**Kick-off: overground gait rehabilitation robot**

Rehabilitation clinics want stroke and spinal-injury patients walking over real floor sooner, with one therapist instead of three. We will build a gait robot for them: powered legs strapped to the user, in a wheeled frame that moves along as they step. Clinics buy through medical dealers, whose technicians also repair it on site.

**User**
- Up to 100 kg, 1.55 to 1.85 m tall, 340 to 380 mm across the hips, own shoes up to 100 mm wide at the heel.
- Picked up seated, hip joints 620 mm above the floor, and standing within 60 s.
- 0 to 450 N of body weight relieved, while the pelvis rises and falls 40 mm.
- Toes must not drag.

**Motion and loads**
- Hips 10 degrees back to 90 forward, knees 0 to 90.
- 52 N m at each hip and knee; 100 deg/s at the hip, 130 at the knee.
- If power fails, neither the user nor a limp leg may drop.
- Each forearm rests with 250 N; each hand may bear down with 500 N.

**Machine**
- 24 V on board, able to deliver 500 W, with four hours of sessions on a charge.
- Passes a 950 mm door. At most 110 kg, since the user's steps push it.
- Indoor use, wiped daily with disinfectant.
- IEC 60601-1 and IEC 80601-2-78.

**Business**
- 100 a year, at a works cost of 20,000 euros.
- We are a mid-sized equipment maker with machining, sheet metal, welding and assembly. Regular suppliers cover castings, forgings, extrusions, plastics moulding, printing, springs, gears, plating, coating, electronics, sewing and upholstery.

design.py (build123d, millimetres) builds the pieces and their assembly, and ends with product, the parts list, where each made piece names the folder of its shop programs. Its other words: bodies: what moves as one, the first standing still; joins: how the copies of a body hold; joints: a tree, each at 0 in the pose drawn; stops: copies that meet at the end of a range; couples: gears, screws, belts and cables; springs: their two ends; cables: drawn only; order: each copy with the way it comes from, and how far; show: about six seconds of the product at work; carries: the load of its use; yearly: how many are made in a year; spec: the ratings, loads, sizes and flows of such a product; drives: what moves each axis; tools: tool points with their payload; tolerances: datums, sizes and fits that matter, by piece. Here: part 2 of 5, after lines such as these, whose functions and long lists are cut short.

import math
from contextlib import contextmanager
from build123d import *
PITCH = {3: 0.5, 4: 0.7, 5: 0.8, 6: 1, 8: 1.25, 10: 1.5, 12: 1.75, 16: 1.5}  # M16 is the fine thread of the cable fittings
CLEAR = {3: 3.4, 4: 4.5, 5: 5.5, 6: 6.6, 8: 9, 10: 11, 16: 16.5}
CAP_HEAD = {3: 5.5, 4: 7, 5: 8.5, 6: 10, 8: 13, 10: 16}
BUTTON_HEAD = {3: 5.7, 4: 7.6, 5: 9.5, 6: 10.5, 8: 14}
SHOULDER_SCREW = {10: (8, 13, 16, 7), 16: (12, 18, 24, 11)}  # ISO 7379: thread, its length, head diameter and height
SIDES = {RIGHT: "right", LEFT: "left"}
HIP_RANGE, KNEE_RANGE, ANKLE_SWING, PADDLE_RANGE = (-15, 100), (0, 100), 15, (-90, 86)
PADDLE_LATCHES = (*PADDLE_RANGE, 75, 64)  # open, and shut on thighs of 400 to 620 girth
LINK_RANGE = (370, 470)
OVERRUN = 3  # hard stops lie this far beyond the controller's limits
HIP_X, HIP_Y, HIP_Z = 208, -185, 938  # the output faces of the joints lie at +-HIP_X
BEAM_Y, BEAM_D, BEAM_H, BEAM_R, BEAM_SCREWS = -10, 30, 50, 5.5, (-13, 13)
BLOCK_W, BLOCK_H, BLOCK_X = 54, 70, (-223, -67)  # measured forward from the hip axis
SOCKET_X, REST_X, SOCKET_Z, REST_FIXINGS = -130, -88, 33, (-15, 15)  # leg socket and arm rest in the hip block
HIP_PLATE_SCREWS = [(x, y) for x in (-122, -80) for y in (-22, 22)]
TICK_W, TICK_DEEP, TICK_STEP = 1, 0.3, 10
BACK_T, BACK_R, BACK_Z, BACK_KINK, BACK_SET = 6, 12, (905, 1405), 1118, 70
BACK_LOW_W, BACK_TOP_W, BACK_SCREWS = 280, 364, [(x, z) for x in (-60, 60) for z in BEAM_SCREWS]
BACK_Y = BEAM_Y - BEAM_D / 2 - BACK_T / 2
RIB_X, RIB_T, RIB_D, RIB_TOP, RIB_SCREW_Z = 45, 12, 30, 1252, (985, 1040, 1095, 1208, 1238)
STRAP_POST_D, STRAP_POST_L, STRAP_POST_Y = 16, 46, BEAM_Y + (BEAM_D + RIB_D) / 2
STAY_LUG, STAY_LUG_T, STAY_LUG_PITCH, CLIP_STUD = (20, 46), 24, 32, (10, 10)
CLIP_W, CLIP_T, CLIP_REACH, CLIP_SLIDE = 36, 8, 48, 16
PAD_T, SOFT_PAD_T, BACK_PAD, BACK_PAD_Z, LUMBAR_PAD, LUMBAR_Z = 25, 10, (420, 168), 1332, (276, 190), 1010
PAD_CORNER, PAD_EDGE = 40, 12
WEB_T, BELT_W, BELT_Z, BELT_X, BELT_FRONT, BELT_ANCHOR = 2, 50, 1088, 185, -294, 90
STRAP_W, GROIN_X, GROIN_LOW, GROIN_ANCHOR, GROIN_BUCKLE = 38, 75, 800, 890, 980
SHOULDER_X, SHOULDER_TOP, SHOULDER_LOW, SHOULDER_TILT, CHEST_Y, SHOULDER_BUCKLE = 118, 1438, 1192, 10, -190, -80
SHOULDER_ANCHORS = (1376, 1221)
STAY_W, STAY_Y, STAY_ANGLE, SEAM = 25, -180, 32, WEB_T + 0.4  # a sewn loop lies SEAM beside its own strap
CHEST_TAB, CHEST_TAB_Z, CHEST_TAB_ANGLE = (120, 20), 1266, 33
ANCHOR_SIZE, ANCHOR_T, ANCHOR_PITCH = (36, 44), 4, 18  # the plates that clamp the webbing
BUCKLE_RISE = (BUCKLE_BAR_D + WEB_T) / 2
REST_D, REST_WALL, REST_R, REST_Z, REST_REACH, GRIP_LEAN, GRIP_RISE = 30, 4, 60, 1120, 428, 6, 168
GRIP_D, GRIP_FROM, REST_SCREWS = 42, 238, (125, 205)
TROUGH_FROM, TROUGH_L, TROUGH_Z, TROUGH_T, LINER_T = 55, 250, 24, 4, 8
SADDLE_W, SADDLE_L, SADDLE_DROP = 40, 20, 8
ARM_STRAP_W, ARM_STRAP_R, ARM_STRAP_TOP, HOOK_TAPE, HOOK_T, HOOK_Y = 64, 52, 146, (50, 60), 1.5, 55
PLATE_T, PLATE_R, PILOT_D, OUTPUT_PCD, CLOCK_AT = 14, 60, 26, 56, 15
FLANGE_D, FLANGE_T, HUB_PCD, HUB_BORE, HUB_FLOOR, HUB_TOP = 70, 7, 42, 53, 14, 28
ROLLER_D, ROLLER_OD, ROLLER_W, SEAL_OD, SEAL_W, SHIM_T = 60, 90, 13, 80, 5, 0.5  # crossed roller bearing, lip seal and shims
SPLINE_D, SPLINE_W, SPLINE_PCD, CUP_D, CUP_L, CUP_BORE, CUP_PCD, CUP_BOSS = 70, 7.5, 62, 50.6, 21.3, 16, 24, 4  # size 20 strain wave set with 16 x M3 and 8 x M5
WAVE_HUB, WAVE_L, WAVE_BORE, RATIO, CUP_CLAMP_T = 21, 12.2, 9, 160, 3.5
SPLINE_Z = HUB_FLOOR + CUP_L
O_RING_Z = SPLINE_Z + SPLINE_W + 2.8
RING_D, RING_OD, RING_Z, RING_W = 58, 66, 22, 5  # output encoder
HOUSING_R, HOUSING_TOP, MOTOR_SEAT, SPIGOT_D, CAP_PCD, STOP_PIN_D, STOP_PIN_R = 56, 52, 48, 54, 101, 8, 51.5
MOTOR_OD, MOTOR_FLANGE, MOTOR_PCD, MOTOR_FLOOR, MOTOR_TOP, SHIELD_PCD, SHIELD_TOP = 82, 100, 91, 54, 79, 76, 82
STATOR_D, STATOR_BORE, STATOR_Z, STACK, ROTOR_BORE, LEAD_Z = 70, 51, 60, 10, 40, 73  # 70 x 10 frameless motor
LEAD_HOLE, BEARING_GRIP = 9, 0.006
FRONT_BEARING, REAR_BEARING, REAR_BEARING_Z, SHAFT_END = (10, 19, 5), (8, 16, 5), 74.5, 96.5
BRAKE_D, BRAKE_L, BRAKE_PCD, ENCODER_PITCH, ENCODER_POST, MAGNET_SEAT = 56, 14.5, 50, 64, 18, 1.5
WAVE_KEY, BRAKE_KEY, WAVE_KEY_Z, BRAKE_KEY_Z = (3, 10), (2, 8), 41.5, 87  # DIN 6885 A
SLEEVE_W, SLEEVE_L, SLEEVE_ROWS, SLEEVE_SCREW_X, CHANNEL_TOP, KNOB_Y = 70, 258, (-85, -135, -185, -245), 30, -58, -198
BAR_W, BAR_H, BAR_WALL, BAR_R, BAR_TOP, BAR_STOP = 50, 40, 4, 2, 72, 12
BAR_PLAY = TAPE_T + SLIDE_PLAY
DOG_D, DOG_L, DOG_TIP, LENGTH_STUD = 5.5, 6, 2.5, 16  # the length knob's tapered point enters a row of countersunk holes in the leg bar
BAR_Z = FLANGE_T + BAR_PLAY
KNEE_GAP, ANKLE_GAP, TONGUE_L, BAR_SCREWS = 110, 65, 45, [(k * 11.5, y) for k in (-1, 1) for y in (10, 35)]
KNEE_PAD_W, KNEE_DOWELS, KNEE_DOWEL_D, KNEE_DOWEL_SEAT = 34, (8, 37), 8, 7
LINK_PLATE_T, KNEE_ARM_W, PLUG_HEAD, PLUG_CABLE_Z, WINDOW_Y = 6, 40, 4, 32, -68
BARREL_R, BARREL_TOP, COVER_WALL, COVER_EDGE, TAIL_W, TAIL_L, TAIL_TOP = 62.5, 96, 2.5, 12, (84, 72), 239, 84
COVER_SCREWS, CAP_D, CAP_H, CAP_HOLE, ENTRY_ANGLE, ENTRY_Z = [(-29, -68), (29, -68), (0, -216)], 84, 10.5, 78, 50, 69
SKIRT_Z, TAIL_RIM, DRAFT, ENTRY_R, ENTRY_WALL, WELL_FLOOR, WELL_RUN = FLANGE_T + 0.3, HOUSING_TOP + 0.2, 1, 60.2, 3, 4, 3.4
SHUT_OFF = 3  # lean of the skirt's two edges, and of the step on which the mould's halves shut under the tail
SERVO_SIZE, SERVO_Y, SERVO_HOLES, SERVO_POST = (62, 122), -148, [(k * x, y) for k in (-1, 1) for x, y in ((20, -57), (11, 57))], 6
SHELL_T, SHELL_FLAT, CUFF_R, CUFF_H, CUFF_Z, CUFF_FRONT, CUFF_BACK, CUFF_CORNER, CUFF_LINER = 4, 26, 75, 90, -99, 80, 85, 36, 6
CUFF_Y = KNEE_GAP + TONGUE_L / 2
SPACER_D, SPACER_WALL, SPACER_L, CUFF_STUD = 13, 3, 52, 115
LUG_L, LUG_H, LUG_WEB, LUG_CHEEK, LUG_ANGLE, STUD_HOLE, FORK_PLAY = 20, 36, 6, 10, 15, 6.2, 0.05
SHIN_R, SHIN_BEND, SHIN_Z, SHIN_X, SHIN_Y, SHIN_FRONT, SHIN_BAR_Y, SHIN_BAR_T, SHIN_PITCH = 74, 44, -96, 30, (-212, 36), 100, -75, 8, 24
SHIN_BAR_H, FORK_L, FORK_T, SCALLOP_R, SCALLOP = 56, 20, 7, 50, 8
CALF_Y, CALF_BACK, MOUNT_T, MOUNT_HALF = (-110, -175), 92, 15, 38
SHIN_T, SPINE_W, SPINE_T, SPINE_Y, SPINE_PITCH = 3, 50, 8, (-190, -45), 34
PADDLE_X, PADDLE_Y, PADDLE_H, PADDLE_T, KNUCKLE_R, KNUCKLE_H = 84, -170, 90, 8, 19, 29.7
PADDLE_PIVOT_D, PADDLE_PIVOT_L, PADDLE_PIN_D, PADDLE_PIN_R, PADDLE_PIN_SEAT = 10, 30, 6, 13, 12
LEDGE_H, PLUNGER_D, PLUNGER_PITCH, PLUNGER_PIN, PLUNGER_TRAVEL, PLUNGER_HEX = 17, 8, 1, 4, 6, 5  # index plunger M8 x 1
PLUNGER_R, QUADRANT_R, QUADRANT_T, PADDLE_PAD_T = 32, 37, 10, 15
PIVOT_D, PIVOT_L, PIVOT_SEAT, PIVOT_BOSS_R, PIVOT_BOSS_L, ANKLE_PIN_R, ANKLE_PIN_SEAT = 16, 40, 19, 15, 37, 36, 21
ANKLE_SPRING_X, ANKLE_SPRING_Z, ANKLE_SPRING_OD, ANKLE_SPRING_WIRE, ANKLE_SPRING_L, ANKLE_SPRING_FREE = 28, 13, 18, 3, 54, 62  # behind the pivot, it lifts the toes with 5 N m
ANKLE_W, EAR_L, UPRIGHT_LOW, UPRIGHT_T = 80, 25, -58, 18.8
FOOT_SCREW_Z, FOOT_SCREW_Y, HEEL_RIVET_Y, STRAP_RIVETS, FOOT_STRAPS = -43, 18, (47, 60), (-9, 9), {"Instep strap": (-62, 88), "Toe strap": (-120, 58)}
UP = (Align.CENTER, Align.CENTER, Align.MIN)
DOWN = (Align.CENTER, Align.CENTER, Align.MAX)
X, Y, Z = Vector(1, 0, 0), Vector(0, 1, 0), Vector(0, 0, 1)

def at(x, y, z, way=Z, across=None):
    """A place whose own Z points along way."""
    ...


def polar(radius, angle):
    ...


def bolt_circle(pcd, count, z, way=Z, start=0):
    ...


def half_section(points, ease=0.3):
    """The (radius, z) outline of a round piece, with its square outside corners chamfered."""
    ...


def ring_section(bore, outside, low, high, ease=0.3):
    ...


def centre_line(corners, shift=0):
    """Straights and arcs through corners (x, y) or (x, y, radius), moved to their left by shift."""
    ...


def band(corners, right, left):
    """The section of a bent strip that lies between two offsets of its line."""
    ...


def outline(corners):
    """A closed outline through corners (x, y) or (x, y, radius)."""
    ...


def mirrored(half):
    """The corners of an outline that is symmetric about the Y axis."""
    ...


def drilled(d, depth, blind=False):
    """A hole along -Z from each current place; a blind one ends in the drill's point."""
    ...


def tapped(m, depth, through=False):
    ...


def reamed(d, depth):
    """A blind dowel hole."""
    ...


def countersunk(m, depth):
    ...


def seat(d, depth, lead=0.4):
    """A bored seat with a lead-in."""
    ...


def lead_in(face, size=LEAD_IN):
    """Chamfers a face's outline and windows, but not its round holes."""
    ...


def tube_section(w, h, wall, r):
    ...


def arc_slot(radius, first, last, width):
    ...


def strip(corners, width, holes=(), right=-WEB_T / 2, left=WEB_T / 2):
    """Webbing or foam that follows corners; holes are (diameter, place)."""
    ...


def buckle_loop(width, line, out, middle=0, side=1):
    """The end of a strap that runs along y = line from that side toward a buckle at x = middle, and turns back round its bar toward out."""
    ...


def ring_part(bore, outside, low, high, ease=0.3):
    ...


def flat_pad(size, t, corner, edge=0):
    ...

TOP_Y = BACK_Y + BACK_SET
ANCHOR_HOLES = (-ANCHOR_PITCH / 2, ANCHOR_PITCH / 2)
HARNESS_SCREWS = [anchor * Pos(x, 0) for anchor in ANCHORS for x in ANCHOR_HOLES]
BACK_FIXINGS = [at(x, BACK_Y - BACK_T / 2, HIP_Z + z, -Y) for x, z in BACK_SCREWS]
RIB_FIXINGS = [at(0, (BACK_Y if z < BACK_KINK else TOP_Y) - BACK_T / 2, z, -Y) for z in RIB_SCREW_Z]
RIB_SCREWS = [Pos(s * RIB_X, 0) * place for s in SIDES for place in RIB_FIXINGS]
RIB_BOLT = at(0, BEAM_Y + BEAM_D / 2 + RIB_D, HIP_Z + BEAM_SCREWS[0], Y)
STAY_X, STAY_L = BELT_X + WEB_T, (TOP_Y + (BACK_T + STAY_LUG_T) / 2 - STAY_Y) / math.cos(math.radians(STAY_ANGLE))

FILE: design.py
STAY_LUGS = {s: at(s * (BACK_TOP_W - STAY_LUG[0]) / 2, TOP_Y + BACK_T / 2, BELT_Z + polar(STAY_L, STAY_ANGLE)[1], Y, X * s) for s in SIDES}
STAY_LUG_SCREWS = [Pos(0, k * STAY_LUG_PITCH / 2) for k in (-1, 1)]
STAY_STUD = at(STAY_LUG[0] / 2, 0, STAY_LUG_T / 2, X)


def make_back_plate():
    side = [(BACK_Y, BACK_Z[0]), (BACK_Y, BACK_KINK, BACK_R), (TOP_Y, BACK_KINK + BACK_SET, BACK_R), (TOP_Y, BACK_Z[1])]
    slope, slant = at(0, BACK_Y, BACK_KINK, Vector(0, -1, 1), X), BACK_SET * math.sqrt(2)
    flare = mirrored([(BACK_LOW_W / 2, -300), (BACK_LOW_W / 2, 16), (BACK_TOP_W / 2, slant - 16), (BACK_TOP_W / 2, 400)])
    with BuildPart() as plate:
        extrude(Plane.YZ * band(side, -BACK_T / 2, BACK_T / 2), amount=BACK_TOP_W, both=True)
        extrude(slope * outline(flare), amount=300, both=True, mode=Mode.INTERSECT)
        fillet(plate.edges().filter_by(Axis.Y).group_by(Axis.Z)[-1], 35)
        fillet(plate.edges().filter_by(Axis.Y).group_by(Axis.Z)[0], 10)
        with BuildSketch(Plane.XZ.offset(-TOP_Y)):  # windows behind the pad
            with Locations(*[(s * 85, BACK_PAD_Z - 22) for s in SIDES]):
                RectangleRounded(120, 85, 20)
        extrude(amount=BACK_T, both=True, mode=Mode.SUBTRACT)
        with Locations(*RIB_SCREWS):
            countersunk(6, BACK_T)
        with Locations(*BACK_FIXINGS):
            drilled(CLEAR[8], BACK_T)
        with Locations(*[place * Pos(0, 0, -WEB_T) for place in HARNESS_SCREWS], *[lug * place for lug in STAY_LUGS.values() for place in STAY_LUG_SCREWS]):
            tapped(5, BACK_T, through=True)
    return plate.part


def make_back_rib():  # backs the plate and hooks behind the beam; its foot carries a groin strap's post
    low, high, beam, foot, heel = BACK_Y + BACK_T / 2, TOP_Y + BACK_T / 2, BEAM_Y + BEAM_D / 2, GROIN_ANCHOR - RIB_D / 2, HIP_Z + BEAM_H / 2
    kink = BACK_KINK - BACK_T / 2  # a little clear of the plate's slope
    with BuildPart() as rib:
        extrude(Plane.YZ * outline([(beam, foot, 14), (beam + RIB_D, foot, 14), (beam + RIB_D, heel + 15, 60), (low + RIB_D, kink - 8, 40), (high + RIB_D, kink + BACK_SET - 8, 30), (high + 22, RIB_TOP, 10), (high, RIB_TOP, 1),
                                    (high, kink + BACK_SET, BACK_R), (low, kink, BACK_R), (low, heel, 1), (beam, heel, BEAM_R - 0.3)]), amount=RIB_T / 2, both=True)
        with Locations(*[place * Pos(0, 0, -BACK_T) for place in RIB_FIXINGS]):
            tapped(6, 16)
        with Locations(RIB_BOLT):
            drilled(CLEAR[6], RIB_D)
        with Locations(at(RIB_T / 2, STRAP_POST_Y, GROIN_ANCHOR, X)):
            drilled(CLEAR[8], RIB_T)
    return rib.part


def make_strap_post():  # a groin strap's loop lies round it, and slides off when the knob is unscrewed
    with BuildPart() as post:
        revolve(ring_section(8, STRAP_POST_D, 0, STRAP_POST_L, 0), Axis.Z)
        chamfer(post.edges().filter_by(GeomType.CIRCLE).group_by(SortBy.RADIUS)[-1], 0.5)
    return post.part


def make_stay_lug():
    with BuildPart() as lug:
        add(flat_pad(STAY_LUG, STAY_LUG_T, 5))
        with Locations(*STAY_LUG_SCREWS):
            Hole(CLEAR[5] / 2)
        with Locations(STAY_STUD):
            tapped(8, STAY_LUG[0], through=True)
    return lug.part


def make_strap_clamp():
    with BuildPart() as clamp:
        add(flat_pad(ANCHOR_SIZE, ANCHOR_T, 6))
        with Locations(*[(x, 0) for x in ANCHOR_HOLES]):
            Hole(CLEAR[5] / 2)
    return clamp.part


def make_back_pad():  # closed-cell foam
    return flat_pad(BACK_PAD, PAD_T, PAD_CORNER, PAD_EDGE)


def make_lumbar_pad():
    with BuildPart() as pad:
        add(flat_pad(LUMBAR_PAD, PAD_T, PAD_CORNER, PAD_EDGE))
        with Locations(*[at(x, HIP_Z + z - LUMBAR_Z, 0, -Z) for x, z in BACK_SCREWS]):
            drilled(BUTTON_HEAD[8] + 2, 5)  # room for the screw heads
    return pad.part


def make_hip_pad():
    return flat_pad((170, 66), SOFT_PAD_T, 30)


def make_waist_belt():
    back = BACK_Y + (BACK_T + WEB_T) / 2
    line = [(BELT_ANCHOR - ANCHOR_SIZE[0], back), (BELT_X, back, BELT_X - BACK_LOW_W / 2), (BELT_X, BELT_FRONT, 88), *buckle_loop(BELT_W, BELT_FRONT, -1)]
    return strip(line, BELT_W, [(CLEAR[5], at(BELT_ANCHOR + x, back, 0, Y)) for x in ANCHOR_HOLES])


def make_belt_stay():  # hangs the belt's flank from the back plate, by a box-stitched loop round its clip's bar
    bar, r = STAY_L - CLIP_REACH, (CLIP_T + WEB_T) / 2
    return strip([(-20, 0), (bar - 30, 0, 10), (bar - 12, -r, 10), (bar + r, -r, r), (bar + r, r, r), (bar - 12, r, 10), (bar - 30, SEAM, 10), (bar - 100, SEAM)], STAY_W)


def make_belly_pad():
    return flat_pad((186, 104), SOFT_PAD_T, 35)


def make_flank_pad():
    return flat_pad((106, 100), SOFT_PAD_T, 25)


# Groin and shoulder straps are drawn with X backward and Y up.
GROIN_FRONT = BELT_FRONT - WEB_T


def groin_loop(side):
    return [(y, x, *r) for x, y, *r in buckle_loop(STRAP_W, GROIN_FRONT, -1, GROIN_BUCKLE, side)]


def make_groin_strap():  # its rear end is a loop round its post, box-stitched over 80 mm
    r, bend = (STRAP_POST_D + WEB_T) / 2, 35
    front, rear, top, sewn = STRAP_POST_Y - r, STRAP_POST_Y + r, GROIN_ANCHOR + r, STRAP_POST_Y - r + SEAM
    loop = [(front - bend - 15, GROIN_LOW - SEAM), (sewn, GROIN_LOW - SEAM, bend + SEAM), (sewn, GROIN_ANCHOR - 45, 8), (rear, GROIN_ANCHOR - 8, 8), (rear, top, r), (front, top, r)]
    return strip([*loop, (front, GROIN_LOW, bend), (GROIN_FRONT, GROIN_LOW, 130), *groin_loop(-1)], STRAP_W)


def make_groin_tab():  # box-stitched to the belt
    return strip([(GROIN_FRONT, BELT_Z + BELT_W / 2), *groin_loop(1)], STRAP_W)


SHOULDER_CREST, UNDER_ARM = [(-75, 0, 90), (CHEST_Y, -125, 80)], SHOULDER_LOW - SHOULDER_TOP


def shoulder_piece(k, anchor, corners):
    """From its anchor behind (k = 1) or in front of the back plate to the buckle under the arm."""
    y, z = TOP_Y + k * (BACK_T + WEB_T) / 2, anchor - SHOULDER_TOP
    line = [(y, z - k * 22), (y, *corners[0]), *corners[1:], *buckle_loop(STRAP_W, UNDER_ARM, -1, SHOULDER_BUCKLE, -k)]
    return strip(line, STRAP_W, [(CLEAR[5], at(y, z + step, 0, X)) for step in ANCHOR_HOLES])


def make_shoulder_strap():
    return shoulder_piece(1, SHOULDER_ANCHORS[0], [(0, 20), *SHOULDER_CREST, (CHEST_Y, UNDER_ARM, 40)])


def make_shoulder_tab():
    return shoulder_piece(-1, SHOULDER_ANCHORS[1], [(UNDER_ARM, 8)])


def make_chest_tab():
    return flat_pad(CHEST_TAB, WEB_T, 4)


def make_shoulder_pad():
    (x0, y0, r), (x1, y1, _) = SHOULDER_CREST
    return strip([(20, 0), (x0, y0, r), (x0 + 0.6 * (x1 - x0), y0 + 0.6 * (y1 - y0))], 56, right=WEB_T / 2, left=WEB_T / 2 + LINER_T)


# The arm rest is drawn with X forward and Y up from its corner.
GRIP_TOP = (REST_REACH + polar(GRIP_RISE, 90 - GRIP_LEAN)[0], polar(GRIP_RISE, 90 - GRIP_LEAN)[1])
REST_FOOT = HIP_Z - BLOCK_H / 2 - REST_Z


def swept_tube(corners, outside, bore):
    path = Wire(centre_line(corners))
    with BuildPart() as tube:
        with BuildSketch(Plane(path @ 0, z_dir=path % 0)):
            Circle(outside / 2)
            Circle(bore / 2, mode=Mode.SUBTRACT)
        sweep(path=path)
    return tube.part


def make_arm_rest_tube():
    with BuildPart() as tube:
        add(swept_tube([(0, REST_FOOT), (0, 0, REST_R), (REST_REACH, 0, REST_R), GRIP_TOP], REST_D, REST_D - 2 * REST_WALL))
        with Locations(*[at(0, HIP_Z - REST_Z + y, REST_D / 2) for y in REST_FIXINGS]):
            drilled(6.3, REST_D)  # close on its M6 screws
        with Locations(*[at(x, 0, REST_D / 2) for x in REST_SCREWS]):
            drilled(CLEAR[5], REST_D)  # all holes cross at the neutral axis
    return tube.part


def make_tube_saddle():
    """Straddles the arm rest's tube, which runs along Z, and carries the trough."""
    half = SADDLE_W / 2
    with BuildPart() as saddle:
        with BuildSketch():
            add(outline(mirrored([(half, -SADDLE_DROP, 2), (half, TROUGH_Z, 8)])))
            with Locations((0, -REST_D / 2 - 0.1)):
                SlotCenterToCenter(REST_D, REST_D + 0.2, rotation=90, mode=Mode.SUBTRACT)
        extrude(amount=SADDLE_L / 2, both=True)
        with Locations(at(half, 0, 0, X)):
            drilled(CLEAR[5], SADDLE_W)
        with Locations(at(0, TROUGH_Z, 0, Y)):
            tapped(5, TROUGH_Z - REST_D / 4, through=True)
    return saddle.part


def make_foam_grip():
    return swept_tube([(GRIP_FROM, 0), (REST_REACH, 0, REST_R), GRIP_TOP], GRIP_D, 0.97 * REST_D)


TROUGH_MID = TROUGH_FROM + TROUGH_L / 2
TROUGH_LINE = mirrored([(45, TROUGH_Z + 22), (24, TROUGH_Z, 34)])[::-1]


def make_arm_trough():
    with BuildPart() as trough:
        extrude(band(TROUGH_LINE, 0, TROUGH_T), amount=TROUGH_L / 2, both=True)
        fillet([e for e in trough.edges().filter_by(GeomType.LINE) if abs(e.length - TROUGH_T) < 0.01 and abs(e.center().X) > 40], 12)
        with Locations(*[at(0, TROUGH_Z + TROUGH_T, TROUGH_MID - x, Y) for x in REST_SCREWS]):
            drilled(CLEAR[5], TROUGH_T)
    return trough.part


def make_arm_pad():
    return strip(TROUGH_LINE, TROUGH_L - 44, right=TROUGH_T, left=TROUGH_T + LINER_T)


def make_arm_strap():
    """Loop-faced band. It starts under a saddle's bolt, wraps tube and forearm, and closes on itself by the hook tape on its end."""
    start, low, x, lap = -(SADDLE_W + WEB_T) / 2, -(REST_D + WEB_T) / 2, ARM_STRAP_R, WEB_T + HOOK_T
    line = [(start, 14), (start, low, 6), (x, low, 34), (x, ARM_STRAP_TOP, x), (-x, ARM_STRAP_TOP, x), (-x, low - lap, 30), (x + lap, low - lap, 34 + lap), (x + lap, HOOK_Y + HOOK_TAPE[1] / 2 + 8)]
    return strip(line, ARM_STRAP_W, [(CLEAR[5], at(start, 0, 0, X))])


# ================================================================ Joint module, the same at both hips and knees

RING_SCREWS = bolt_circle(CAP_PCD, 8, FLANGE_T, -Z, 22.5)
SLEEVE_SCREWS = {y: [at(k * SLEEVE_SCREW_X, y, FLANGE_T, -Z) for k in (-1, 1)] for y in SLEEVE_ROWS}
STOP_PIN = at(0, -STOP_PIN_R, FLANGE_T, -Z)
SPLINE_SCREWS = bolt_circle(SPLINE_PCD, 16, SPLINE_Z, -Z)
MOTOR_SCREWS = bolt_circle(MOTOR_PCD, 6, MOTOR_FLOOR)
SHIELD_SCREWS = bolt_circle(SHIELD_PCD, 4, SHIELD_TOP, Z, 45)
BRAKE_SCREWS = bolt_circle(BRAKE_PCD, 3, SHIELD_TOP, Z, 90)
ENCODER_POSTS = bolt_circle(ENCODER_PITCH, 2, SHIELD_TOP)
SERVO_POSTS = [at(x, SERVO_Y + y, HOUSING_TOP) for x, y in SERVO_HOLES]
HUB_SCREWS = bolt_circle(HUB_PCD, 6, 0, -Z)
OUTPUT_SCREWS = bolt_circle(OUTPUT_PCD, 6, -PLATE_T, -Z, 30)
CLOCK_PIN = polar(OUTPUT_PCD / 2, CLOCK_AT)
READ_HEAD = at(0, HOUSING_R, RING_Z + RING_W / 2, Y)
LEAD_BUSH = at(0, -MOTOR_OD / 2, LEAD_Z, -Y)
BAR_MID = BAR_Z + BAR_H / 2
LINK_FACE = FLANGE_T - LINK_PLATE_T
GIB_SCREWS = [at(k * SLEEVE_W / 2, SLEEVE_ROWS[3], BAR_MID, X * k) for k in (-1, 1)]


def keyhole(radius, widths, length, corner, blend):
    """A barrel with a tail down -Y."""
    with BuildSketch() as shape:
        Circle(radius)
        add(outline(mirrored([(widths[1] / 2, -length, corner), (widths[0] / 2, 0)])))
        fillet([v for v in shape.vertices() if -radius < v.Y < -10 and abs(math.hypot(v.X, v.Y) - radius) < 0.01], blend)
    return shape.sketch


def make_link_housing():
    wide, sensor = BAR_W + 2 * BAR_PLAY, RING_Z + RING_W + 2
    with BuildPart() as housing:
        extrude(Plane.XY.offset(FLANGE_T) * keyhole(HOUSING_R, (SLEEVE_W, SLEEVE_W), SLEEVE_L, 6, 12), amount=HOUSING_TOP - FLANGE_T)
        extrude(Plane.XY.offset(FLANGE_T) * outline(mirrored([(wide / 2, -SLEEVE_L - 1), (wide / 2, CHANNEL_TOP, 9)])), amount=BAR_H + 2 * BAR_PLAY, mode=Mode.SUBTRACT)
        with Locations(at(0, 0, FLANGE_T, -Z)):  # all seats are bored from the inner side
            seat(ROLLER_OD, ROLLER_W + SHIM_T)
            drilled(ROLLER_OD - 8, sensor - FLANGE_T)
            drilled(SPIGOT_D, HOUSING_TOP)
        with Locations(at(0, 0, sensor, -Z)):
            seat(SPLINE_D, SPLINE_Z + SPLINE_W - sensor)
        with Locations(at(0, 0, HOUSING_TOP)):
            drilled(MOTOR_FLANGE + 1, HOUSING_TOP - MOTOR_SEAT)
        with Locations(at(0, 0, MOTOR_SEAT)):
            seat(SPIGOT_D, 1, 0.6)
        with Locations(at(0, WINDOW_Y, HOUSING_TOP)):
            drilled(15, 10)  # cable way into the leg bar
        with Locations(*RING_SCREWS, *[place * Pos(0, 0, MOTOR_SEAT - MOTOR_FLOOR) for place in MOTOR_SCREWS], *[at(x, y, HOUSING_TOP) for x, y in COVER_SCREWS[:2]]):
            tapped(4, 10)
        with Locations(*sum(SLEEVE_SCREWS.values(), [])):
            tapped(5, 11)
        with Locations(*[place * Pos(0, 0, -SPLINE_W) for place in SPLINE_SCREWS]):
            tapped(3, MOTOR_SEAT - SPLINE_Z - SPLINE_W, through=True)
        with Locations(at(*COVER_SCREWS[2], HOUSING_TOP)):
            tapped(4, 5, through=True)
        with Locations(*SERVO_POSTS):
            tapped(3, 5, through=True)
        with Locations(STOP_PIN):
            reamed(STOP_PIN_D, 7)
        with Locations(*[at(k * SLEEVE_W / 2, KNOB_Y, BAR_MID, X * k) for k in (-1, 1)]):
            tapped(8, (SLEEVE_W - BAR_W) / 2, through=True)
        with Locations(*GIB_SCREWS):
            tapped(6, (SLEEVE_W - BAR_W) / 2, through=True)
        with Locations(READ_HEAD):
            tapped(6, HOUSING_R - SPLINE_D / 2, through=True)
    return housing.part


def make_link_plate():
    """Closes the bar's channel, clamps the output bearing and carries the seal."""
    travel, first = LINK_RANGE[1] - LINK_RANGE[0], BAR_TOP + BAR_STOP
    with BuildPart() as plate:
        with BuildSketch(Plane.XY.offset(LINK_FACE)):
            add(keyhole(BARREL_R, (SLEEVE_W, SLEEVE_W), SLEEVE_L, 6, 12))
            with Locations((0, -first - travel / 2)):  # the bar's stop screw runs here
                SlotOverall(travel + CAP_HEAD[5], CAP_HEAD[5] + 0.5, rotation=90, mode=Mode.SUBTRACT)
            add(outline(mirrored([(KNEE_PAD_W / 2 + 0.5, -SLEEVE_L - 1), (KNEE_PAD_W / 2 + 0.5, KNEE_GAP + TONGUE_L - LINK_RANGE[0] + 2, 5)])), mode=Mode.SUBTRACT)
        extrude(amount=LINK_PLATE_T)
        with Locations(at(0, 0, LINK_FACE, -Z)):
            seat(SEAL_OD, SEAL_W)
            drilled(SEAL_OD - 3, LINK_PLATE_T)
        with Locations(*[place * Pos(0, 0, LINK_PLATE_T) for place in RING_SCREWS]):
            countersunk(4, LINK_PLATE_T)
        with Locations(*[place * Pos(0, 0, LINK_PLATE_T) for place in sum(SLEEVE_SCREWS.values(), [])]):
            countersunk(5, LINK_PLATE_T)
        with Locations(STOP_PIN * Pos(0, 0, LINK_PLATE_T)):
            drilled(STOP_PIN_D + 0.1, LINK_PLATE_T)
        with BuildSketch(Plane.XY.offset(LINK_FACE)):  # length scale, read at the stop screw
            with Locations(*[(11, -first - k) for k in range(0, travel + 1, TICK_STEP)]):
                SlotOverall(8, TICK_W)
        extrude(amount=TICK_DEEP, mode=Mode.SUBTRACT)
    return plate.part


def make_output_flange():  # the lip seal runs on its rim
    spigot = CUP_BORE / 2 - 0.01
    with BuildPart() as flange:
        revolve(half_section([(0, -3), (PILOT_D / 2 - 0.01, -3), (PILOT_D / 2 - 0.01, 0), (FLANGE_D / 2, 0), (FLANGE_D / 2, FLANGE_T), (spigot, FLANGE_T), (spigot, FLANGE_T + 3), (0, FLANGE_T + 3)], 0.5), Axis.Z)
        with Locations(*HUB_SCREWS):
            countersunk(5, FLANGE_T)
        with Locations(*[place * Pos(0, 0, -PLATE_T) for place in OUTPUT_SCREWS]):
            tapped(6, FLANGE_T, through=True)
        with Locations(at(*CLOCK_PIN, 0, -Z)):
            drilled(4, FLANGE_T)  # H7, for the clocking dowel
    return flange.part


def make_output_hub():
    low, lip = FLANGE_T + 0.15, FLANGE_T + ROLLER_W  # short of the flange, so that the bearing's ring is clamped
    with BuildPart() as hub:
        revolve(half_section([(CUP_BORE / 2, low), (ROLLER_D / 2, low), (ROLLER_D / 2, lip), (RING_OD / 2, lip), (RING_OD / 2, RING_Z), (RING_D / 2 - 0.02, RING_Z), (RING_D / 2 - 0.02, HUB_TOP),
                              (HUB_BORE / 2, HUB_TOP), (HUB_BORE / 2, HUB_FLOOR), (CUP_BORE / 2, HUB_FLOOR)], 0.4), Axis.Z)
        with Locations(*bolt_circle(HUB_PCD, 6, low, -Z)):
            tapped(5, HUB_FLOOR - low, through=True)
        with Locations(*bolt_circle(CUP_PCD, 8, low, -Z)):
            tapped(5, HUB_FLOOR - low, through=True)
    return hub.part


def make_cup_clamp():  # centres the flexspline on the hub and spreads the screws' load
    low, spigot = HUB_FLOOR + CUP_BOSS, CUP_BORE / 2 - 0.01
    with BuildPart() as clamp:
        revolve(half_section([(0, HUB_FLOOR - 3), (spigot, HUB_FLOOR - 3), (spigot, low), (16, low), (16, low + CUP_CLAMP_T), (0, low + CUP_CLAMP_T)], 0.4), Axis.Z)
        with Locations(*bolt_circle(CUP_PCD, 8, low + CUP_CLAMP_T)):
            drilled(CLEAR[5], CUP_CLAMP_T)
    return clamp.part


def make_motor_housing():
    low, spigot, outer, width = SPLINE_Z + SPLINE_W + 0.4, SPIGOT_D / 2 - 0.01, FRONT_BEARING[1] - BEARING_GRIP, FRONT_BEARING[2]
    groove = [(spigot, O_RING_Z - 1), (spigot - 1.2, O_RING_Z - 1), (spigot - 1.2, O_RING_Z + 1), (spigot, O_RING_Z + 1)]  # for a 1.5 mm O-ring
    with BuildPart() as housing:
        revolve(half_section([(WAVE_HUB / 2 + 2, low), (spigot - 0.4, low), (spigot, low + 0.4), *groove, (spigot, MOTOR_SEAT), (MOTOR_FLANGE / 2, MOTOR_SEAT), (MOTOR_FLANGE / 2, MOTOR_FLOOR), (MOTOR_OD / 2, MOTOR_FLOOR),
                              (MOTOR_OD / 2, MOTOR_TOP), (STATOR_D / 2 + 0.425, MOTOR_TOP), (STATOR_D / 2 + 0.025, MOTOR_TOP - 0.4), (STATOR_D / 2 + 0.025, STATOR_Z), (STATOR_D / 2 - 1, STATOR_Z), (STATOR_D / 2 - 1, MOTOR_FLOOR),
                              (outer / 2 + 0.3, MOTOR_FLOOR), (outer / 2, MOTOR_FLOOR - 0.3), (outer / 2, MOTOR_FLOOR - width), (outer / 2 - 1.5, MOTOR_FLOOR - width), (outer / 2 - 1.5, MOTOR_SEAT - 0.1), (WAVE_HUB / 2 + 2, MOTOR_SEAT - 0.1)], 0), Axis.Z)
        with Locations(*MOTOR_SCREWS):
            drilled(CLEAR[4], MOTOR_FLOOR - MOTOR_SEAT)
        with Locations(*bolt_circle(SHIELD_PCD, 4, MOTOR_TOP, Z, 45)):
            tapped(3, 8)
        with Locations(LEAD_BUSH):
            drilled(LEAD_HOLE, 8)
    return housing.part


def make_end_shield():
    outer, width, low = REAR_BEARING[1], REAR_BEARING[2], MOTOR_TOP - 1.2
    with BuildPart() as shield:
        revolve(half_section([(outer / 2, REAR_BEARING_Z), (outer / 2 + 4, REAR_BEARING_Z), (outer / 2 + 4, low), (STATOR_D / 2, low), (STATOR_D / 2, MOTOR_TOP), (MOTOR_OD / 2, MOTOR_TOP), (MOTOR_OD / 2, SHIELD_TOP),
                              (outer / 2 - 1.5, SHIELD_TOP), (outer / 2 - 1.5, REAR_BEARING_Z + width), (outer / 2, REAR_BEARING_Z + width)]), Axis.Z)
        with Locations(*SHIELD_SCREWS):
            drilled(CLEAR[3], SHIELD_TOP - MOTOR_TOP)
        with Locations(*BRAKE_SCREWS, *ENCODER_POSTS):
            tapped(3, SHIELD_TOP - low, through=True)
    return shield.part


def key_place(diameter, key, z):
    """The floor of a keyway on the shaft's +Y side."""
    return at(0, diameter / 2 - 0.6 * key[0], z, Y, Z)


KEYS = [(key_place(WAVE_BORE, WAVE_KEY, WAVE_KEY_Z), WAVE_KEY), (key_place(REAR_BEARING[0], BRAKE_KEY, BRAKE_KEY_Z), BRAKE_KEY)]


def make_rotor_shaft():
    low, wave, front, rear, drum = SPLINE_Z + 0.2, WAVE_BORE / 2 - 0.005, FRONT_BEARING[0] / 2, REAR_BEARING[0] / 2, ROTOR_BORE / 2 - 0.015
    top, shoulder = STATOR_Z + STACK + 2, REAR_BEARING_Z - SHIM_T
    with BuildPart() as shaft:
        revolve(half_section([(0, low), (wave, low), (wave, SPLINE_Z + WAVE_L), (front, SPLINE_Z + WAVE_L), (front, MOTOR_FLOOR), (front + 1.2, MOTOR_FLOOR), (front + 1.2, STATOR_Z - 2), (drum, STATOR_Z - 2), (drum, top),
                              (drum + 1.5, top), (drum + 1.5, top + 1.5), (rear + 1, top + 1.5), (rear + 1, shoulder), (rear, shoulder), (rear, SHAFT_END), (0, SHAFT_END)]), Axis.Z)
        with Locations(at(0, 0, low, -Z)):
            tapped(3, 8)
        with Locations(at(0, 0, SHAFT_END)):
            drilled(6.1, MAGNET_SEAT, blind=True)
        for place, (width, length) in KEYS:
            with BuildSketch(place):
                SlotOverall(length, width)
            extrude(amount=width, mode=Mode.SUBTRACT)
    return shaft.part


def leg_bar(gap):
    """The origin lies at the bar's lower end."""
    length = LINK_RANGE[0] - gap - BAR_TOP
    with BuildPart() as bar:
        extrude(at(0, 0, BAR_MID, Y, X) * tube_section(BAR_W, BAR_H, BAR_WALL, BAR_R), amount=length)
        with Locations(*[at(x, y, BAR_Z, -Z) for x, y in BAR_SCREWS]):
            drilled(CLEAR[6], BAR_WALL)
        with Locations(at(0, length - BAR_STOP, BAR_Z, -Z)):
            drilled(CLEAR[5], BAR_WALL)
        with Locations(*[at(k * BAR_W / 2, link - gap + KNOB_Y, BAR_MID, X * k) for k in (-1, 1) for link in range(LINK_RANGE[0], LINK_RANGE[1] + 1, TICK_STEP)]):
            seat(DOG_D + 0.2, BAR_WALL, (8 - DOG_D - 0.2) / 2)  # in both walls, for a right or a left leg
    return bar.part


def make_thigh_bar():
    with BuildPart() as bar:
        add(leg_bar(KNEE_GAP))
        with Locations(*[at(0, y, BAR_Z, -Z) for y in KNEE_DOWELS]):
            drilled(KNEE_DOWEL_D, BAR_WALL)  # H7: two dowels carry the knee's torque
    return bar.part


def make_shank_bar():
    return leg_bar(ANKLE_GAP)


def bar_tongue(y):
    """Adds the tongue that a leg bar whose end lies at y is screwed to."""
    with BuildPart(mode=Mode.PRIVATE) as tongue:
        with Locations((0, y, BAR_Z + BAR_WALL)):
            Box(BAR_W - 2 * BAR_WALL - 0.8, TONGUE_L, BAR_H - 2 * BAR_WALL - 0.6, align=(Align.CENTER, Align.MIN, Align.MIN))
        lead_in(tongue.faces().sort_by(Axis.Y)[-1])
    add(tongue.part)
    with Locations(*[at(x, y + up, BAR_Z + BAR_WALL, -Z) for x, up in BAR_SCREWS]):
        tapped(6, 13)


def make_bar_plug():
    with BuildPart() as plug:
        with BuildSketch(at(0, 0, BAR_MID, -Y, X)):
            RectangleRounded(BAR_W, BAR_H, BAR_WALL)
        extrude(amount=PLUG_HEAD)
        bar_tongue(0)
        with Locations(*[at(0, y, BAR_Z + BAR_WALL, -Z) for y in KNEE_DOWELS]):
            reamed(KNEE_DOWEL_D, KNEE_DOWEL_SEAT)
        with Locations(at(0, -PLUG_HEAD, PLUG_CABLE_Z, -Y)):
            drilled(16 - PITCH[16], PLUG_HEAD + TONGUE_L)
            tapped(16, 11, through=True)
    return plug.part


def entry_place(hand):
    """Where the cable enters the barrel, above and behind the axis; X points inward along the axis."""
    return Rot(0, 0, 90 + hand * ENTRY_ANGLE) * Pos(ENTRY_R, 0, ENTRY_Z) * Rot(0, 90 - DRAFT, 0)

def cover_outline(inset):
    return Pos(0, 0, SKIRT_Z) * keyhole(BARREL_R - inset, [w - 2 * inset for w in TAIL_W], TAIL_L - inset, 27 - inset, 14 + inset)


def under_tail():
    """Below the tail only the barrel's wall goes on, down to the link plate; this room stays open."""
    with BuildPart() as room:
        extrude(outline(mirrored([(2 * BARREL_R, -TAIL_L - 9), (2 * BARREL_R, -1.8 * BARREL_R), (5, 0)])), amount=TAIL_RIM, taper=SHUT_OFF)
    return room.part


def cover_body(inset):
    """The barrel and its tail, whose top falls in one arc toward the end."""
    top, reach = BARREL_TOP - inset, TAIL_L + 10
    radius = (TAIL_L - BARREL_R) ** 2 / (2 * (BARREL_TOP - TAIL_TOP))
    with BuildPart() as body:
        extrude(cover_outline(inset), amount=top, taper=DRAFT)
        with BuildSketch(Plane.YZ):
            with BuildLine():
                crest = Line((BARREL_R + 5, top), (-CAP_D / 2 - 2, top))
                fall = JernArc(crest @ 1, (-1, 0), radius, math.degrees(math.asin((reach - CAP_D / 2) / radius)))
                Polyline(fall @ 1, ((fall @ 1).X, 0), (BARREL_R + 5, 0), crest @ 0)
            make_face()
        extrude(amount=BARREL_R + 5, both=True, mode=Mode.INTERSECT)
        sides = [f for f in body.faces() if abs(f.normal_at().Z) < 0.1]
        fillet([e for f in sides for e in f.edges() if e.bounding_box().min.Z > HOUSING_TOP], COVER_EDGE - inset)
    return body.part


def screw_wells(radius, low):
    """Drafted pillars at the cover's screws; the upper two are oval, and run out to the wall."""
    with BuildPart() as wells:
        with BuildSketch(Plane.XY.offset(low)):
            with Locations(*[(x + math.copysign(WELL_RUN / 2, x), y) for x, y in COVER_SCREWS[:2]]):
                SlotCenterToCenter(WELL_RUN, 2 * radius)
            with Locations(COVER_SCREWS[2]):
                Circle(radius)
        extrude(amount=BARREL_TOP - low, taper=-DRAFT)
    return wells.part


def cover_moulding(hand):
    deep, floor, well = BARREL_TOP - HOUSING_TOP, HOUSING_TOP + WELL_FLOOR, CAP_HEAD[4] / 2 + 0.4
    core, pillars, wells = cover_body(COVER_WALL / 2), screw_wells(well + 1.6, floor - 2), screw_wells(well, floor)
    with BuildPart() as bosses:
        add(pillars)
        with Locations(*[(x, y, HOUSING_TOP) for x, y in COVER_SCREWS]):
            Cylinder(well + 0.3, WELL_FLOOR - 1, align=UP)
        with Locations(entry_place(hand) * Pos(13, 0, -ENTRY_WALL)):  # flat seat for the gland's nut
            Box(deep, 32, 2 * ENTRY_WALL, align=(Align.MAX, Align.CENTER, Align.MIN))
        add(core, mode=Mode.INTERSECT)
    with BuildPart() as cover:
        add(cover_body(0))
        add(cover_body(COVER_WALL), mode=Mode.SUBTRACT)
        add(under_tail(), mode=Mode.SUBTRACT)
        add(bosses.part)
        add(wells, mode=Mode.SUBTRACT)
        with Locations(*[(x, y, HOUSING_TOP + WELL_FLOOR) for x, y in COVER_SCREWS]):
            drilled(CLEAR[4], WELL_FLOOR)
        with Locations(entry_place(hand) * Pos(13, 0, 0)):  # and for the gland
            Box(deep, 32, ENTRY_WALL, align=(Align.MAX, Align.CENTER, Align.MIN), mode=Mode.SUBTRACT)
        with Locations(at(0, 0, BARREL_TOP)):
            drilled(CAP_HOLE, COVER_WALL)
    return cover.part


def joint_cover(hand):
    with BuildPart() as cover:
        add(cover_moulding(hand))
        with Locations(entry_place(hand)):
            drilled(CLEAR[16], ENTRY_WALL)
    return cover.part


def make_right_joint_cover():
    return joint_cover(1)


def make_left_joint_cover():
    return joint_cover(-1)


def make_joint_cap():
    """Snaps into the cover by the beads on three fingers of its skirt; it is pulled off by hand, with about 40 N, to reach the brake's release."""
    r, skirt, under, root, finger, span = CAP_D / 2, CAP_HOLE / 2 - 0.15, 0.1 - COVER_WALL, 6, 1.2, 26
    with BuildPart() as cap:
        revolve(half_section([(0, CAP_H), (r - 9, CAP_H), (r - 8.5, CAP_H - 0.7), (r - 7.5, CAP_H - 0.7), (r - 7, CAP_H), (r - 4, CAP_H - 0.5), (r - 1, CAP_H - 3), (r, 0), (skirt + 0.9, 0), (skirt + 0.9, root), (skirt, root),
                              (skirt, under - 2.6), (skirt - 0.3, under - 3.4), (skirt - finger, under - 3.4), (skirt - finger, CAP_H - 3.5), (skirt - finger - 1.1, CAP_H - 2.4), (0, CAP_H - 2.4)], 0), Axis.Z)
        for angle in range(30, 360, 120):
            revolve(Rot(0, 0, angle - span / 2) * half_section([(skirt - 0.65, under + 0.9), (skirt + 0.65, under - 0.9), (skirt, under - 2.6), (skirt - 0.65, under - 2.6)], 0), Axis.Z, span)
            with Locations(*[Rot(0, 0, angle + k * span / 2) * Pos(skirt - 0.7, 0, root - 0.1) for k in (-1, 1)]):
                Box(3, 1.5, 2 * root + 1, align=DOWN, mode=Mode.SUBTRACT)
        extrude(arc_slot(r, 78, 102, 2 * (r - skirt) - 1), amount=3.5, dir=Z, mode=Mode.SUBTRACT)  # finger notch
    return cap.part


def output_side(first, last):
    """Cuts the pilot, screw holes, dowel hole and stop slot by which a black plate sits on a joint's output."""
    with Locations(at(0, 0, 0)):
        seat(PILOT_D, 4)
    with Locations(*OUTPUT_SCREWS):
        countersunk(6, PLATE_T)
    with Locations(at(*CLOCK_PIN, 0)):
        drilled(4.1, 6, blind=True)
    extrude(arc_slot(STOP_PIN_R, first - 90, last - 90, STOP_PIN_D + 0.4), amount=7, dir=-Z, mode=Mode.SUBTRACT)


def hip_plate(hand):
    back = HIP_PLATE_SCREWS[0][0] - 12
    with BuildPart() as plate:
        with BuildSketch() as shape:
            Circle(PLATE_R)
            add(outline([(0, -BLOCK_H / 2), (0, BLOCK_H / 2), (hand * back, BLOCK_H / 2, 10), (hand * back, -BLOCK_H / 2, 10)]))
            fillet([v for v in shape.vertices() if abs(abs(v.Y) - BLOCK_H / 2) < 0.01 and abs(v.X) < PLATE_R], 30)
        extrude(amount=-PLATE_T)
        output_side(hand * (HIP_RANGE[0] - OVERRUN), hand * (HIP_RANGE[1] + OVERRUN))
        with Locations(*[at(hand * x, y, -PLATE_T, -Z) for x, y in HIP_PLATE_SCREWS]):
            countersunk(6, PLATE_T)
    return plate.part


def make_right_hip_plate():
    return hip_plate(1)


def make_left_hip_plate():
    return hip_plate(-1)


def knee_plate(hand):
    half, top = KNEE_ARM_W / 2, KNEE_GAP + TONGUE_L
    with BuildPart() as plate:
        with BuildSketch() as shape:
            Circle(PLATE_R)
            add(outline(mirrored([(half, 0), (half, top, 5)])))
            fillet([v for v in shape.vertices() if abs(abs(v.X) - half) < 0.01 and 0 < v.Y < PLATE_R], 55)
        extrude(amount=-PLATE_T)
        extrude(outline(mirrored([(KNEE_PAD_W / 2, KNEE_GAP), (KNEE_PAD_W / 2, top, 5)])), amount=BAR_Z)
        output_side(-hand * KNEE_RANGE[0], -hand * (KNEE_RANGE[1] + OVERRUN))
        with Locations(*[at(x, KNEE_GAP + y, -PLATE_T, -Z) for x, y in BAR_SCREWS]):
            countersunk(6, PLATE_T + BAR_Z)
        with Locations(*[at(0, KNEE_GAP + y, BAR_Z) for y in KNEE_DOWELS]):
            drilled(KNEE_DOWEL_D, PLATE_T + BAR_Z)  # H7, and open at the back, so that plate, bar and plug are reamed in one pass
        with Locations(at(half, CUFF_Y, -PLATE_T / 2, X)):
            drilled(STUD_HOLE, KNEE_ARM_W)
    return plate.part


def make_right_knee_plate():
    return knee_plate(1)


def make_left_knee_plate():
    return knee_plate(-1)


# ================================================================ Cuffs and paddles

# Cuffs are drawn about the limb with X outward, -Y forward and Z along it.
CUFF_RIVETS = [place * Pos(x, 0) for place in (at(CUFF_R + WEB_T, -SHELL_FLAT / 2, 0, X, Z), at(-SHELL_FLAT / 2, CUFF_BACK + WEB_T, 0, Y, Z)) for x in (-13, 13)]
LUG_X, CUFF_CENTRE = -CUFF_Z - PLATE_T / 2, Pos(0, CUFF_BACK - CUFF_R)
LUG_SCREWS = [CUFF_CENTRE * Rot(0, 0, LUG_ANGLE) * at(CUFF_R, 0, k * 11, -X) for k in (-1, 1)]


def formed_shell(line, t, height, corner, holes):
    """Sheet, formed to the inside of a line, with rounded ends."""
    with BuildPart() as shell:
        extrude(band(line, 0, t), amount=height / 2, both=True)
        fillet([e for e in shell.edges().filter_by(GeomType.LINE) if abs(e.length - t) < 0.01], corner)
        for d, place in holes:
            with Locations(place):
                Cylinder(d / 2, 4 * t, mode=Mode.SUBTRACT)
    return shell.part


def make_thigh_shell():  # it backs only the thigh's outer side and rear, so that the straps set the girth
    line = [(CUFF_R, -SHELL_FLAT), (CUFF_R, CUFF_BACK, CUFF_R), (-SHELL_FLAT, CUFF_BACK)]
    return formed_shell(line, SHELL_T, CUFF_H, 16, [*[(4.2, place) for place in CUFF_RIVETS], *[(CLEAR[5], place) for place in LUG_SCREWS]])


def make_cuff_lug():  # a saddle over the knee plate's arm, pinned to it by the knob's stud
    edge, face, tip = KNEE_ARM_W / 2, -CUFF_Z - PLATE_T, -CUFF_Z - 0.5
    front, cheek, web = -edge - LUG_CHEEK, -edge - 2 * FORK_PLAY, face - LUG_WEB
    with BuildPart() as lug:
        with BuildSketch():
            add(outline([(CUFF_R - 20, edge - 4), (web, edge - 4, 4), (web, front, 3), (tip, front, 1), (tip, cheek), (face, cheek), (face, edge), (tip, edge), (tip, edge + LUG_L, 4), (CUFF_R - 20, edge + LUG_L)]))
            with Locations(CUFF_CENTRE):
                Circle(CUFF_R, mode=Mode.SUBTRACT)
        extrude(amount=LUG_H / 2, both=True)
        with Locations(at(LUG_X, front, 0, -Y)):
            drilled(STUD_HOLE, LUG_CHEEK)
        with Locations(at(LUG_X, edge, 0, -Y)):
            tapped(6, LUG_L, through=True)
        with Locations(*[place * Pos(0, 0, 1) for place in LUG_SCREWS]):
            tapped(5, 11)
    return lug.part


def make_thigh_liner():
    r, front, back = CUFF_R - SHELL_T, -CUFF_FRONT + WEB_T / 2, CUFF_BACK - SHELL_T
    return strip([(-1, front), (-CUFF_R, front, CUFF_CORNER), (-CUFF_R, back, CUFF_R - SHELL_FLAT), (r, back, r), (r, front, CUFF_CORNER), (1, front)], CUFF_H + 2, right=-CUFF_LINER, left=0)


def cuff_strap(line, rivets):
    return strip(line, BELT_W, [(4.2, place * Pos(0, 0, -WEB_T / 2)) for place in rivets])


def make_thigh_strap():
    x = CUFF_R + WEB_T / 2
    return cuff_strap([(x, -1), (x, -CUFF_FRONT, CUFF_CORNER), *buckle_loop(BELT_W, -CUFF_FRONT, -1)], CUFF_RIVETS[:2])


def make_inner_thigh_strap():  # its long tail lets the cuff out to a girth of 600
    x, back, lap = -CUFF_R - WEB_T / 2, CUFF_BACK + WEB_T / 2, 2 * BUCKLE_RISE
    tail = [(x - lap, -CUFF_FRONT - lap, CUFF_CORNER + lap), (x - lap, 35)]
    return cuff_strap([(-1, back), (x, back, -x - SHELL_FLAT), (x, -CUFF_FRONT, CUFF_CORNER), *buckle_loop(BELT_W, -CUFF_FRONT, -1, side=-1)[:2], *tail], CUFF_RIVETS[2:])


def make_cuff_spacer():
    """Passes the knob's thrust to the lug's front cheek, which is drawn shut on the knee plate."""
    return ring_part(SPACER_D - 2 * SPACER_WALL, SPACER_D, 0, SPACER_L, 0)


SHIN_SCREWS = [at(0, SHIN_X - SHIN_FRONT, SHIN_BAR_Y + k * SHIN_PITCH / 2, -Y) for k in (-1, 1)]
CALF_RIVETS = [at(k * (SHIN_R + WEB_T), SHELL_FLAT / 2, z, X * k) for k in (-1, 1) for z in STRAP_RIVETS]
SPINE_SCREWS = [at(k * SPINE_PITCH / 2, SHIN_X - SHIN_FRONT, z, -Y) for k in (-1, 1) for z in CALF_Y]
SHIN_HOSE, SHIN_MID = at(0, SHIN_X - SHIN_FRONT, sum(CALF_Y) / 2, -Y), sum(SHIN_Y) / 2


def shin_line(inset, reach):
    """A U with a flat front, which the shin bar lies on."""
    x, front = SHIN_R - inset, SHIN_X - SHIN_FRONT + inset
    return [(-x, reach), (-x, front, SHIN_BEND - inset), (x, front, SHIN_BEND - inset), (x, reach)]


def make_shin_shell():
    holes = [*[(4.2, Pos(0, 0, z) * place) for z in CALF_Y for place in CALF_RIVETS], *[(CLEAR[5], place) for place in SHIN_SCREWS], (LEAD_HOLE, SHIN_HOSE)]
    with BuildPart() as shell:
        add(formed_shell(shin_line(0, SHELL_FLAT), SHIN_T, SHIN_Y[1] - SHIN_Y[0], 36, [(d, Pos(0, 0, -SHIN_MID) * place) for d, place in holes]))
        with Locations(*[at(0, SHIN_X - SHIN_FRONT, z - SHIN_MID + k * (SCALLOP_R - SCALLOP), Y) for k, z in zip((-1, 1), SHIN_Y)]):
            Cylinder(SCALLOP_R, 4 * SHIN_T, mode=Mode.SUBTRACT)  # scallops for the instep and the kneecap
        with Locations(*[Pos(0, 0, -SHIN_MID) * place for place in SPINE_SCREWS]):
            countersunk(4, SHIN_T)
    return shell.part


def make_shin_spine():  # lies inside the shell, and leads the pull of both calf straps to the shin bar
    with BuildPart() as spine:
        with BuildSketch(Plane.XZ.offset(SHIN_FRONT - SHIN_X - SHIN_T)):
            with Locations((0, sum(SPINE_Y) / 2)):
                RectangleRounded(SPINE_W, SPINE_Y[1] - SPINE_Y[0], 10)
        extrude(amount=-SPINE_T)
        for m, places in ((5, SHIN_SCREWS), (4, SPINE_SCREWS)):
            with Locations(*places):
                tapped(m, SHIN_T + SPINE_T, through=True)
        with Locations(SHIN_HOSE):
            drilled(LEAD_HOLE + 0.5, SHIN_T + SPINE_T)
    return spine.part


def make_air_cushion():
    line = [(x, y + (SPINE_T + 1) * bool(bend), *bend) for x, y, *bend in shin_line(SHIN_T, 4)]  # it lies over the spine
    with BuildPart() as cushion:
        extrude(band(line, 0, 10), amount=(SHIN_Y[1] - SHIN_Y[0]) / 2 - 22, both=True)
    return cushion.part


def make_calf_strap():
    x = SHIN_R + WEB_T / 2
    return strip([(x, 1), (x, CALF_BACK, 32), *buckle_loop(STRAP_W, CALF_BACK, 1)], STRAP_W, [(4.2, place * Pos(0, 0, -WEB_T / 2)) for place in CALF_RIVETS[2:]])


# The mounts are flat: X forward, Y up, and the same both ways up in Z.
def mount_holes(rows):
    with Locations(*[at(k * SLEEVE_SCREW_X, y, MOUNT_T / 2) for k in (-1, 1) for y in rows]):
        drilled(CLEAR[5], MOUNT_T)


def make_shin_mount():
    top, low = SLEEVE_ROWS[0] + 9, SLEEVE_ROWS[1] - 9
    with BuildPart() as mount:
        extrude(outline([(-MOUNT_HALF, low, 8), (MOUNT_HALF + 4, low, 12), (SHIN_FRONT - 22, SHIN_BAR_Y - 24, 16), (SHIN_FRONT, SHIN_BAR_Y - 24), (SHIN_FRONT, SHIN_BAR_Y + 24), (SHIN_FRONT - 28, SHIN_BAR_Y + 24, 12),
                         (MOUNT_HALF + 4, top, 16), (-MOUNT_HALF, top, 8)]), amount=MOUNT_T / 2, both=True)
        with BuildSketch():
            with Locations((0, (top + low) / 2)):
                RectangleRounded(42, 42, 10)
        extrude(amount=MOUNT_T, both=True, mode=Mode.SUBTRACT)
        mount_holes(SLEEVE_ROWS[:2])
        with Locations(at(SHIN_FRONT, SHIN_BAR_Y, 0, X)):
            tapped(8, 14)
    return mount.part


SHIN_SPAN = LINK_FACE - MOUNT_T / 2 - SHIN_Z


def make_shin_bar():
    """X runs outward from the shell's middle, Z backward. Its fork straddles the mount and takes the moment off the knob."""
    half, slot = SHIN_BAR_H / 2, MOUNT_T / 2 + FORK_PLAY
    end = SHIN_SPAN + slot + FORK_T
    with BuildPart() as bar:
        extrude(outline([(-16, -half, 12), (end, -half, 3), (end, half, 3), (-16, half, 12)]), amount=-SHIN_BAR_T)
        with BuildSketch():
            with Locations(*[(SHIN_SPAN + k * (slot + FORK_T / 2), 0) for k in (-1, 1)]):
                RectangleRounded(FORK_T, SHIN_BAR_H, 3)
        extrude(amount=FORK_L)
        with Locations(*[(0, k * SHIN_PITCH / 2) for k in (-1, 1)]):
            drilled(CLEAR[5], SHIN_BAR_T)
        with Locations((SHIN_SPAN, 0)):
            drilled(CLEAR[8], SHIN_BAR_T)
    return bar.part


KNUCKLE_LOW, LEDGE_Y = PADDLE_Y - PADDLE_PIVOT_L / 2, PADDLE_Y + PADDLE_PIVOT_L / 2


def make_paddle_mount():
    top, low, nose = SLEEVE_ROWS[1] + 9, SLEEVE_ROWS[2] - 9, PADDLE_X + KNUCKLE_R
    with BuildPart() as mount:
        extrude(outline([(-MOUNT_HALF, low, 8), (MOUNT_HALF, low, 8), (MOUNT_HALF, LEDGE_Y, 7), (nose, LEDGE_Y, 1), (nose, LEDGE_Y + LEDGE_H, 3), (MOUNT_HALF, LEDGE_Y + LEDGE_H, 7), (MOUNT_HALF, top, 4), (-MOUNT_HALF, top, 8)]),
                amount=MOUNT_T / 2, both=True)
        with BuildSketch():
            with Locations((0, (top + low) / 2)):
                RectangleRounded(42, 42, 10)
        extrude(amount=MOUNT_T, both=True, mode=Mode.SUBTRACT)
        mount_holes(SLEEVE_ROWS[1:3])
        with Locations(at(PADDLE_X, LEDGE_Y, 0, -Y)):
            tapped(8, LEDGE_H, through=True)
        with Locations(at(PADDLE_X - PLUNGER_R, LEDGE_Y, 0, -Y)):
            tapped(PLUNGER_D, LEDGE_H, through=True)
        with Locations(at(PADDLE_X + PADDLE_PIN_R, LEDGE_Y, 0, -Y)):
            reamed(PADDLE_PIN_D, PADDLE_PIN_SEAT)
    return mount.part


PADDLE_LINE = [(KNUCKLE_R + 1, 0), (62, 0, 120), (108, 22)]


def paddle(hand):
    """Z runs up the pivot from the knuckle's underside, X forward when the paddle is straight."""
    line, middle = [(x, hand * y, *r) for x, y, *r in PADDLE_LINE], KNUCKLE_H / 2
    slack = math.degrees(0.3 / PADDLE_PIN_R)
    with BuildPart() as blade:
        extrude(Pos(0, 0, middle) * band(line, -PADDLE_T / 2, PADDLE_T / 2), amount=PADDLE_H / 2, both=True)
        with BuildSketch(Plane.XZ):
            with Locations(((line[0][0] + line[-1][0]) / 2, middle)):
                RectangleRounded(line[-1][0] - line[0][0] - 3, PADDLE_H - 0.5, 16)
        extrude(amount=50, both=True, mode=Mode.INTERSECT)
        with BuildSketch():
            Circle(KNUCKLE_R)
            add(outline([(x, hand * y) for x, y in ((0, 3 - KNUCKLE_R), (54, 0), (32, PADDLE_T / 2 - 0.5), (0, KNUCKLE_R - 3))]))  # a rib runs out along its back
            Circle(PADDLE_PIVOT_D / 2 + 0.25, mode=Mode.SUBTRACT)
        extrude(amount=KNUCKLE_H)
        with BuildSketch(Plane.XY.offset(KNUCKLE_H)) as quadrant:  # the plunger rides on it
            Circle(QUADRANT_R)
            with Locations((7, 0)):
                Rectangle(QUADRANT_R, 2 * QUADRANT_R, align=(Align.MIN, Align.CENTER), mode=Mode.SUBTRACT)
            fillet(quadrant.vertices().group_by(Axis.X)[-1], 5)
            Circle(KNUCKLE_R - 2, mode=Mode.SUBTRACT)
        extrude(amount=-QUADRANT_T)
        extrude(Pos(0, 0, KNUCKLE_H) * arc_slot(PADDLE_PIN_R, -hand * (PADDLE_RANGE[0] + slack), -hand * (PADDLE_RANGE[1] - slack), PADDLE_PIN_D + 0.6), amount=13, dir=-Z, mode=Mode.SUBTRACT)
        with Locations(*[at(*polar(PLUNGER_R, 180 - hand * angle), KNUCKLE_H) for angle in PADDLE_LATCHES]):
            seat(PLUNGER_PIN + 0.3, QUADRANT_T, 0.3)
    return blade.part


def make_right_paddle():
    return paddle(1)


def make_left_paddle():
    return paddle(-1)


def make_paddle_pad():
    (x0, y0, r), (x1, y1) = PADDLE_LINE[1:]
    return strip([(32.2, 0), (x0, y0, r), (x0 + 0.8 * (x1 - x0), y0 + 0.8 * (y1 - y0))], PADDLE_H - 16, right=PADDLE_T / 2, left=PADDLE_T / 2 + PADDLE_PAD_T)


# ================================================================ Ankles and feet

def make_ankle_block():
    wing, nose, half = ANKLE_SPRING_L - 10, PIVOT_BOSS_R, ANKLE_W / 2
    with BuildPart() as block:
        extrude(Pos(0, 0, 1) * outline(mirrored([(nose, -nose, nose - 0.5), (nose, wing, 5.5), (half, wing, 2), (half, ANKLE_GAP - 6, 6), (BAR_W / 2, ANKLE_GAP)])), amount=EAR_L + 2)
        with Locations((0, 0, 1)):
            Cylinder(nose - 3, PIVOT_BOSS_L, align=UP)
        with Locations((0, ANKLE_GAP, EAR_L)):
            Box(BAR_W, 5, BAR_Z + BAR_H - EAR_L, align=(Align.CENTER, Align.MAX, Align.MIN))
        bar_tongue(ANKLE_GAP)
        with Locations(at(0, 0, 1, -Z)):
            seat(PIVOT_D, PIVOT_SEAT)  # H7: the pivot's shoulder, not its thread, takes the bending
            tapped(SHOULDER_SCREW[PIVOT_D][0], PIVOT_BOSS_L, through=True)
        with Locations(at(0, ANKLE_PIN_R, 1, -Z)):
            reamed(STOP_PIN_D, ANKLE_PIN_SEAT)
        with Locations(*[at(k * ANKLE_SPRING_X, wing - 1, ANKLE_SPRING_Z, -Y) for k in (-1, 1)]):
            drilled(ANKLE_SPRING_OD + 0.5, ANKLE_SPRING_L - wing + 1, blind=True)  # one for a right, one for a left leg
    return block.part


def make_foot_upright():
    half, ear, swing = ANKLE_W / 2, ANKLE_W / 2 - PIVOT_BOSS_R - 2, ANKLE_SWING - math.degrees(0.2 / ANKLE_PIN_R)
    with BuildPart() as upright:
        extrude(outline(mirrored([(half - 9, UPRIGHT_LOW, 6), (half, -16, 20), (half, 8, 20), (17, ANKLE_PIN_R + 11, 14)])), amount=-UPRIGHT_T)
        with Locations(*[(k * (half - ear / 2), -3.5, 0) for k in (-1, 1)]):  # the rear ear carries the spring
            Box(ear, 13, EAR_L, align=UP)
        with Locations(*[at(k * ANKLE_SPRING_X, 3, ANKLE_SPRING_Z, Y) for k in (-1, 1)]):
            drilled(ANKLE_SPRING_OD + 0.5, 3, blind=True)
        with Locations(at(0, 0, -UPRIGHT_T, -Z)):
            seat(PIVOT_D + 2, UPRIGHT_T)  # H7, for the bushes
        extrude(arc_slot(ANKLE_PIN_R, 90 - swing, 90 + swing, STOP_PIN_D + 0.4), amount=11, dir=-Z, mode=Mode.SUBTRACT)  # blind, so that the stop pin stays in
        with Locations(*[at(k * FOOT_SCREW_Y, FOOT_SCREW_Z, -UPRIGHT_T, -Z) for k in (-1, 1)]):
            tapped(6, UPRIGHT_T, through=True)
    return upright.part
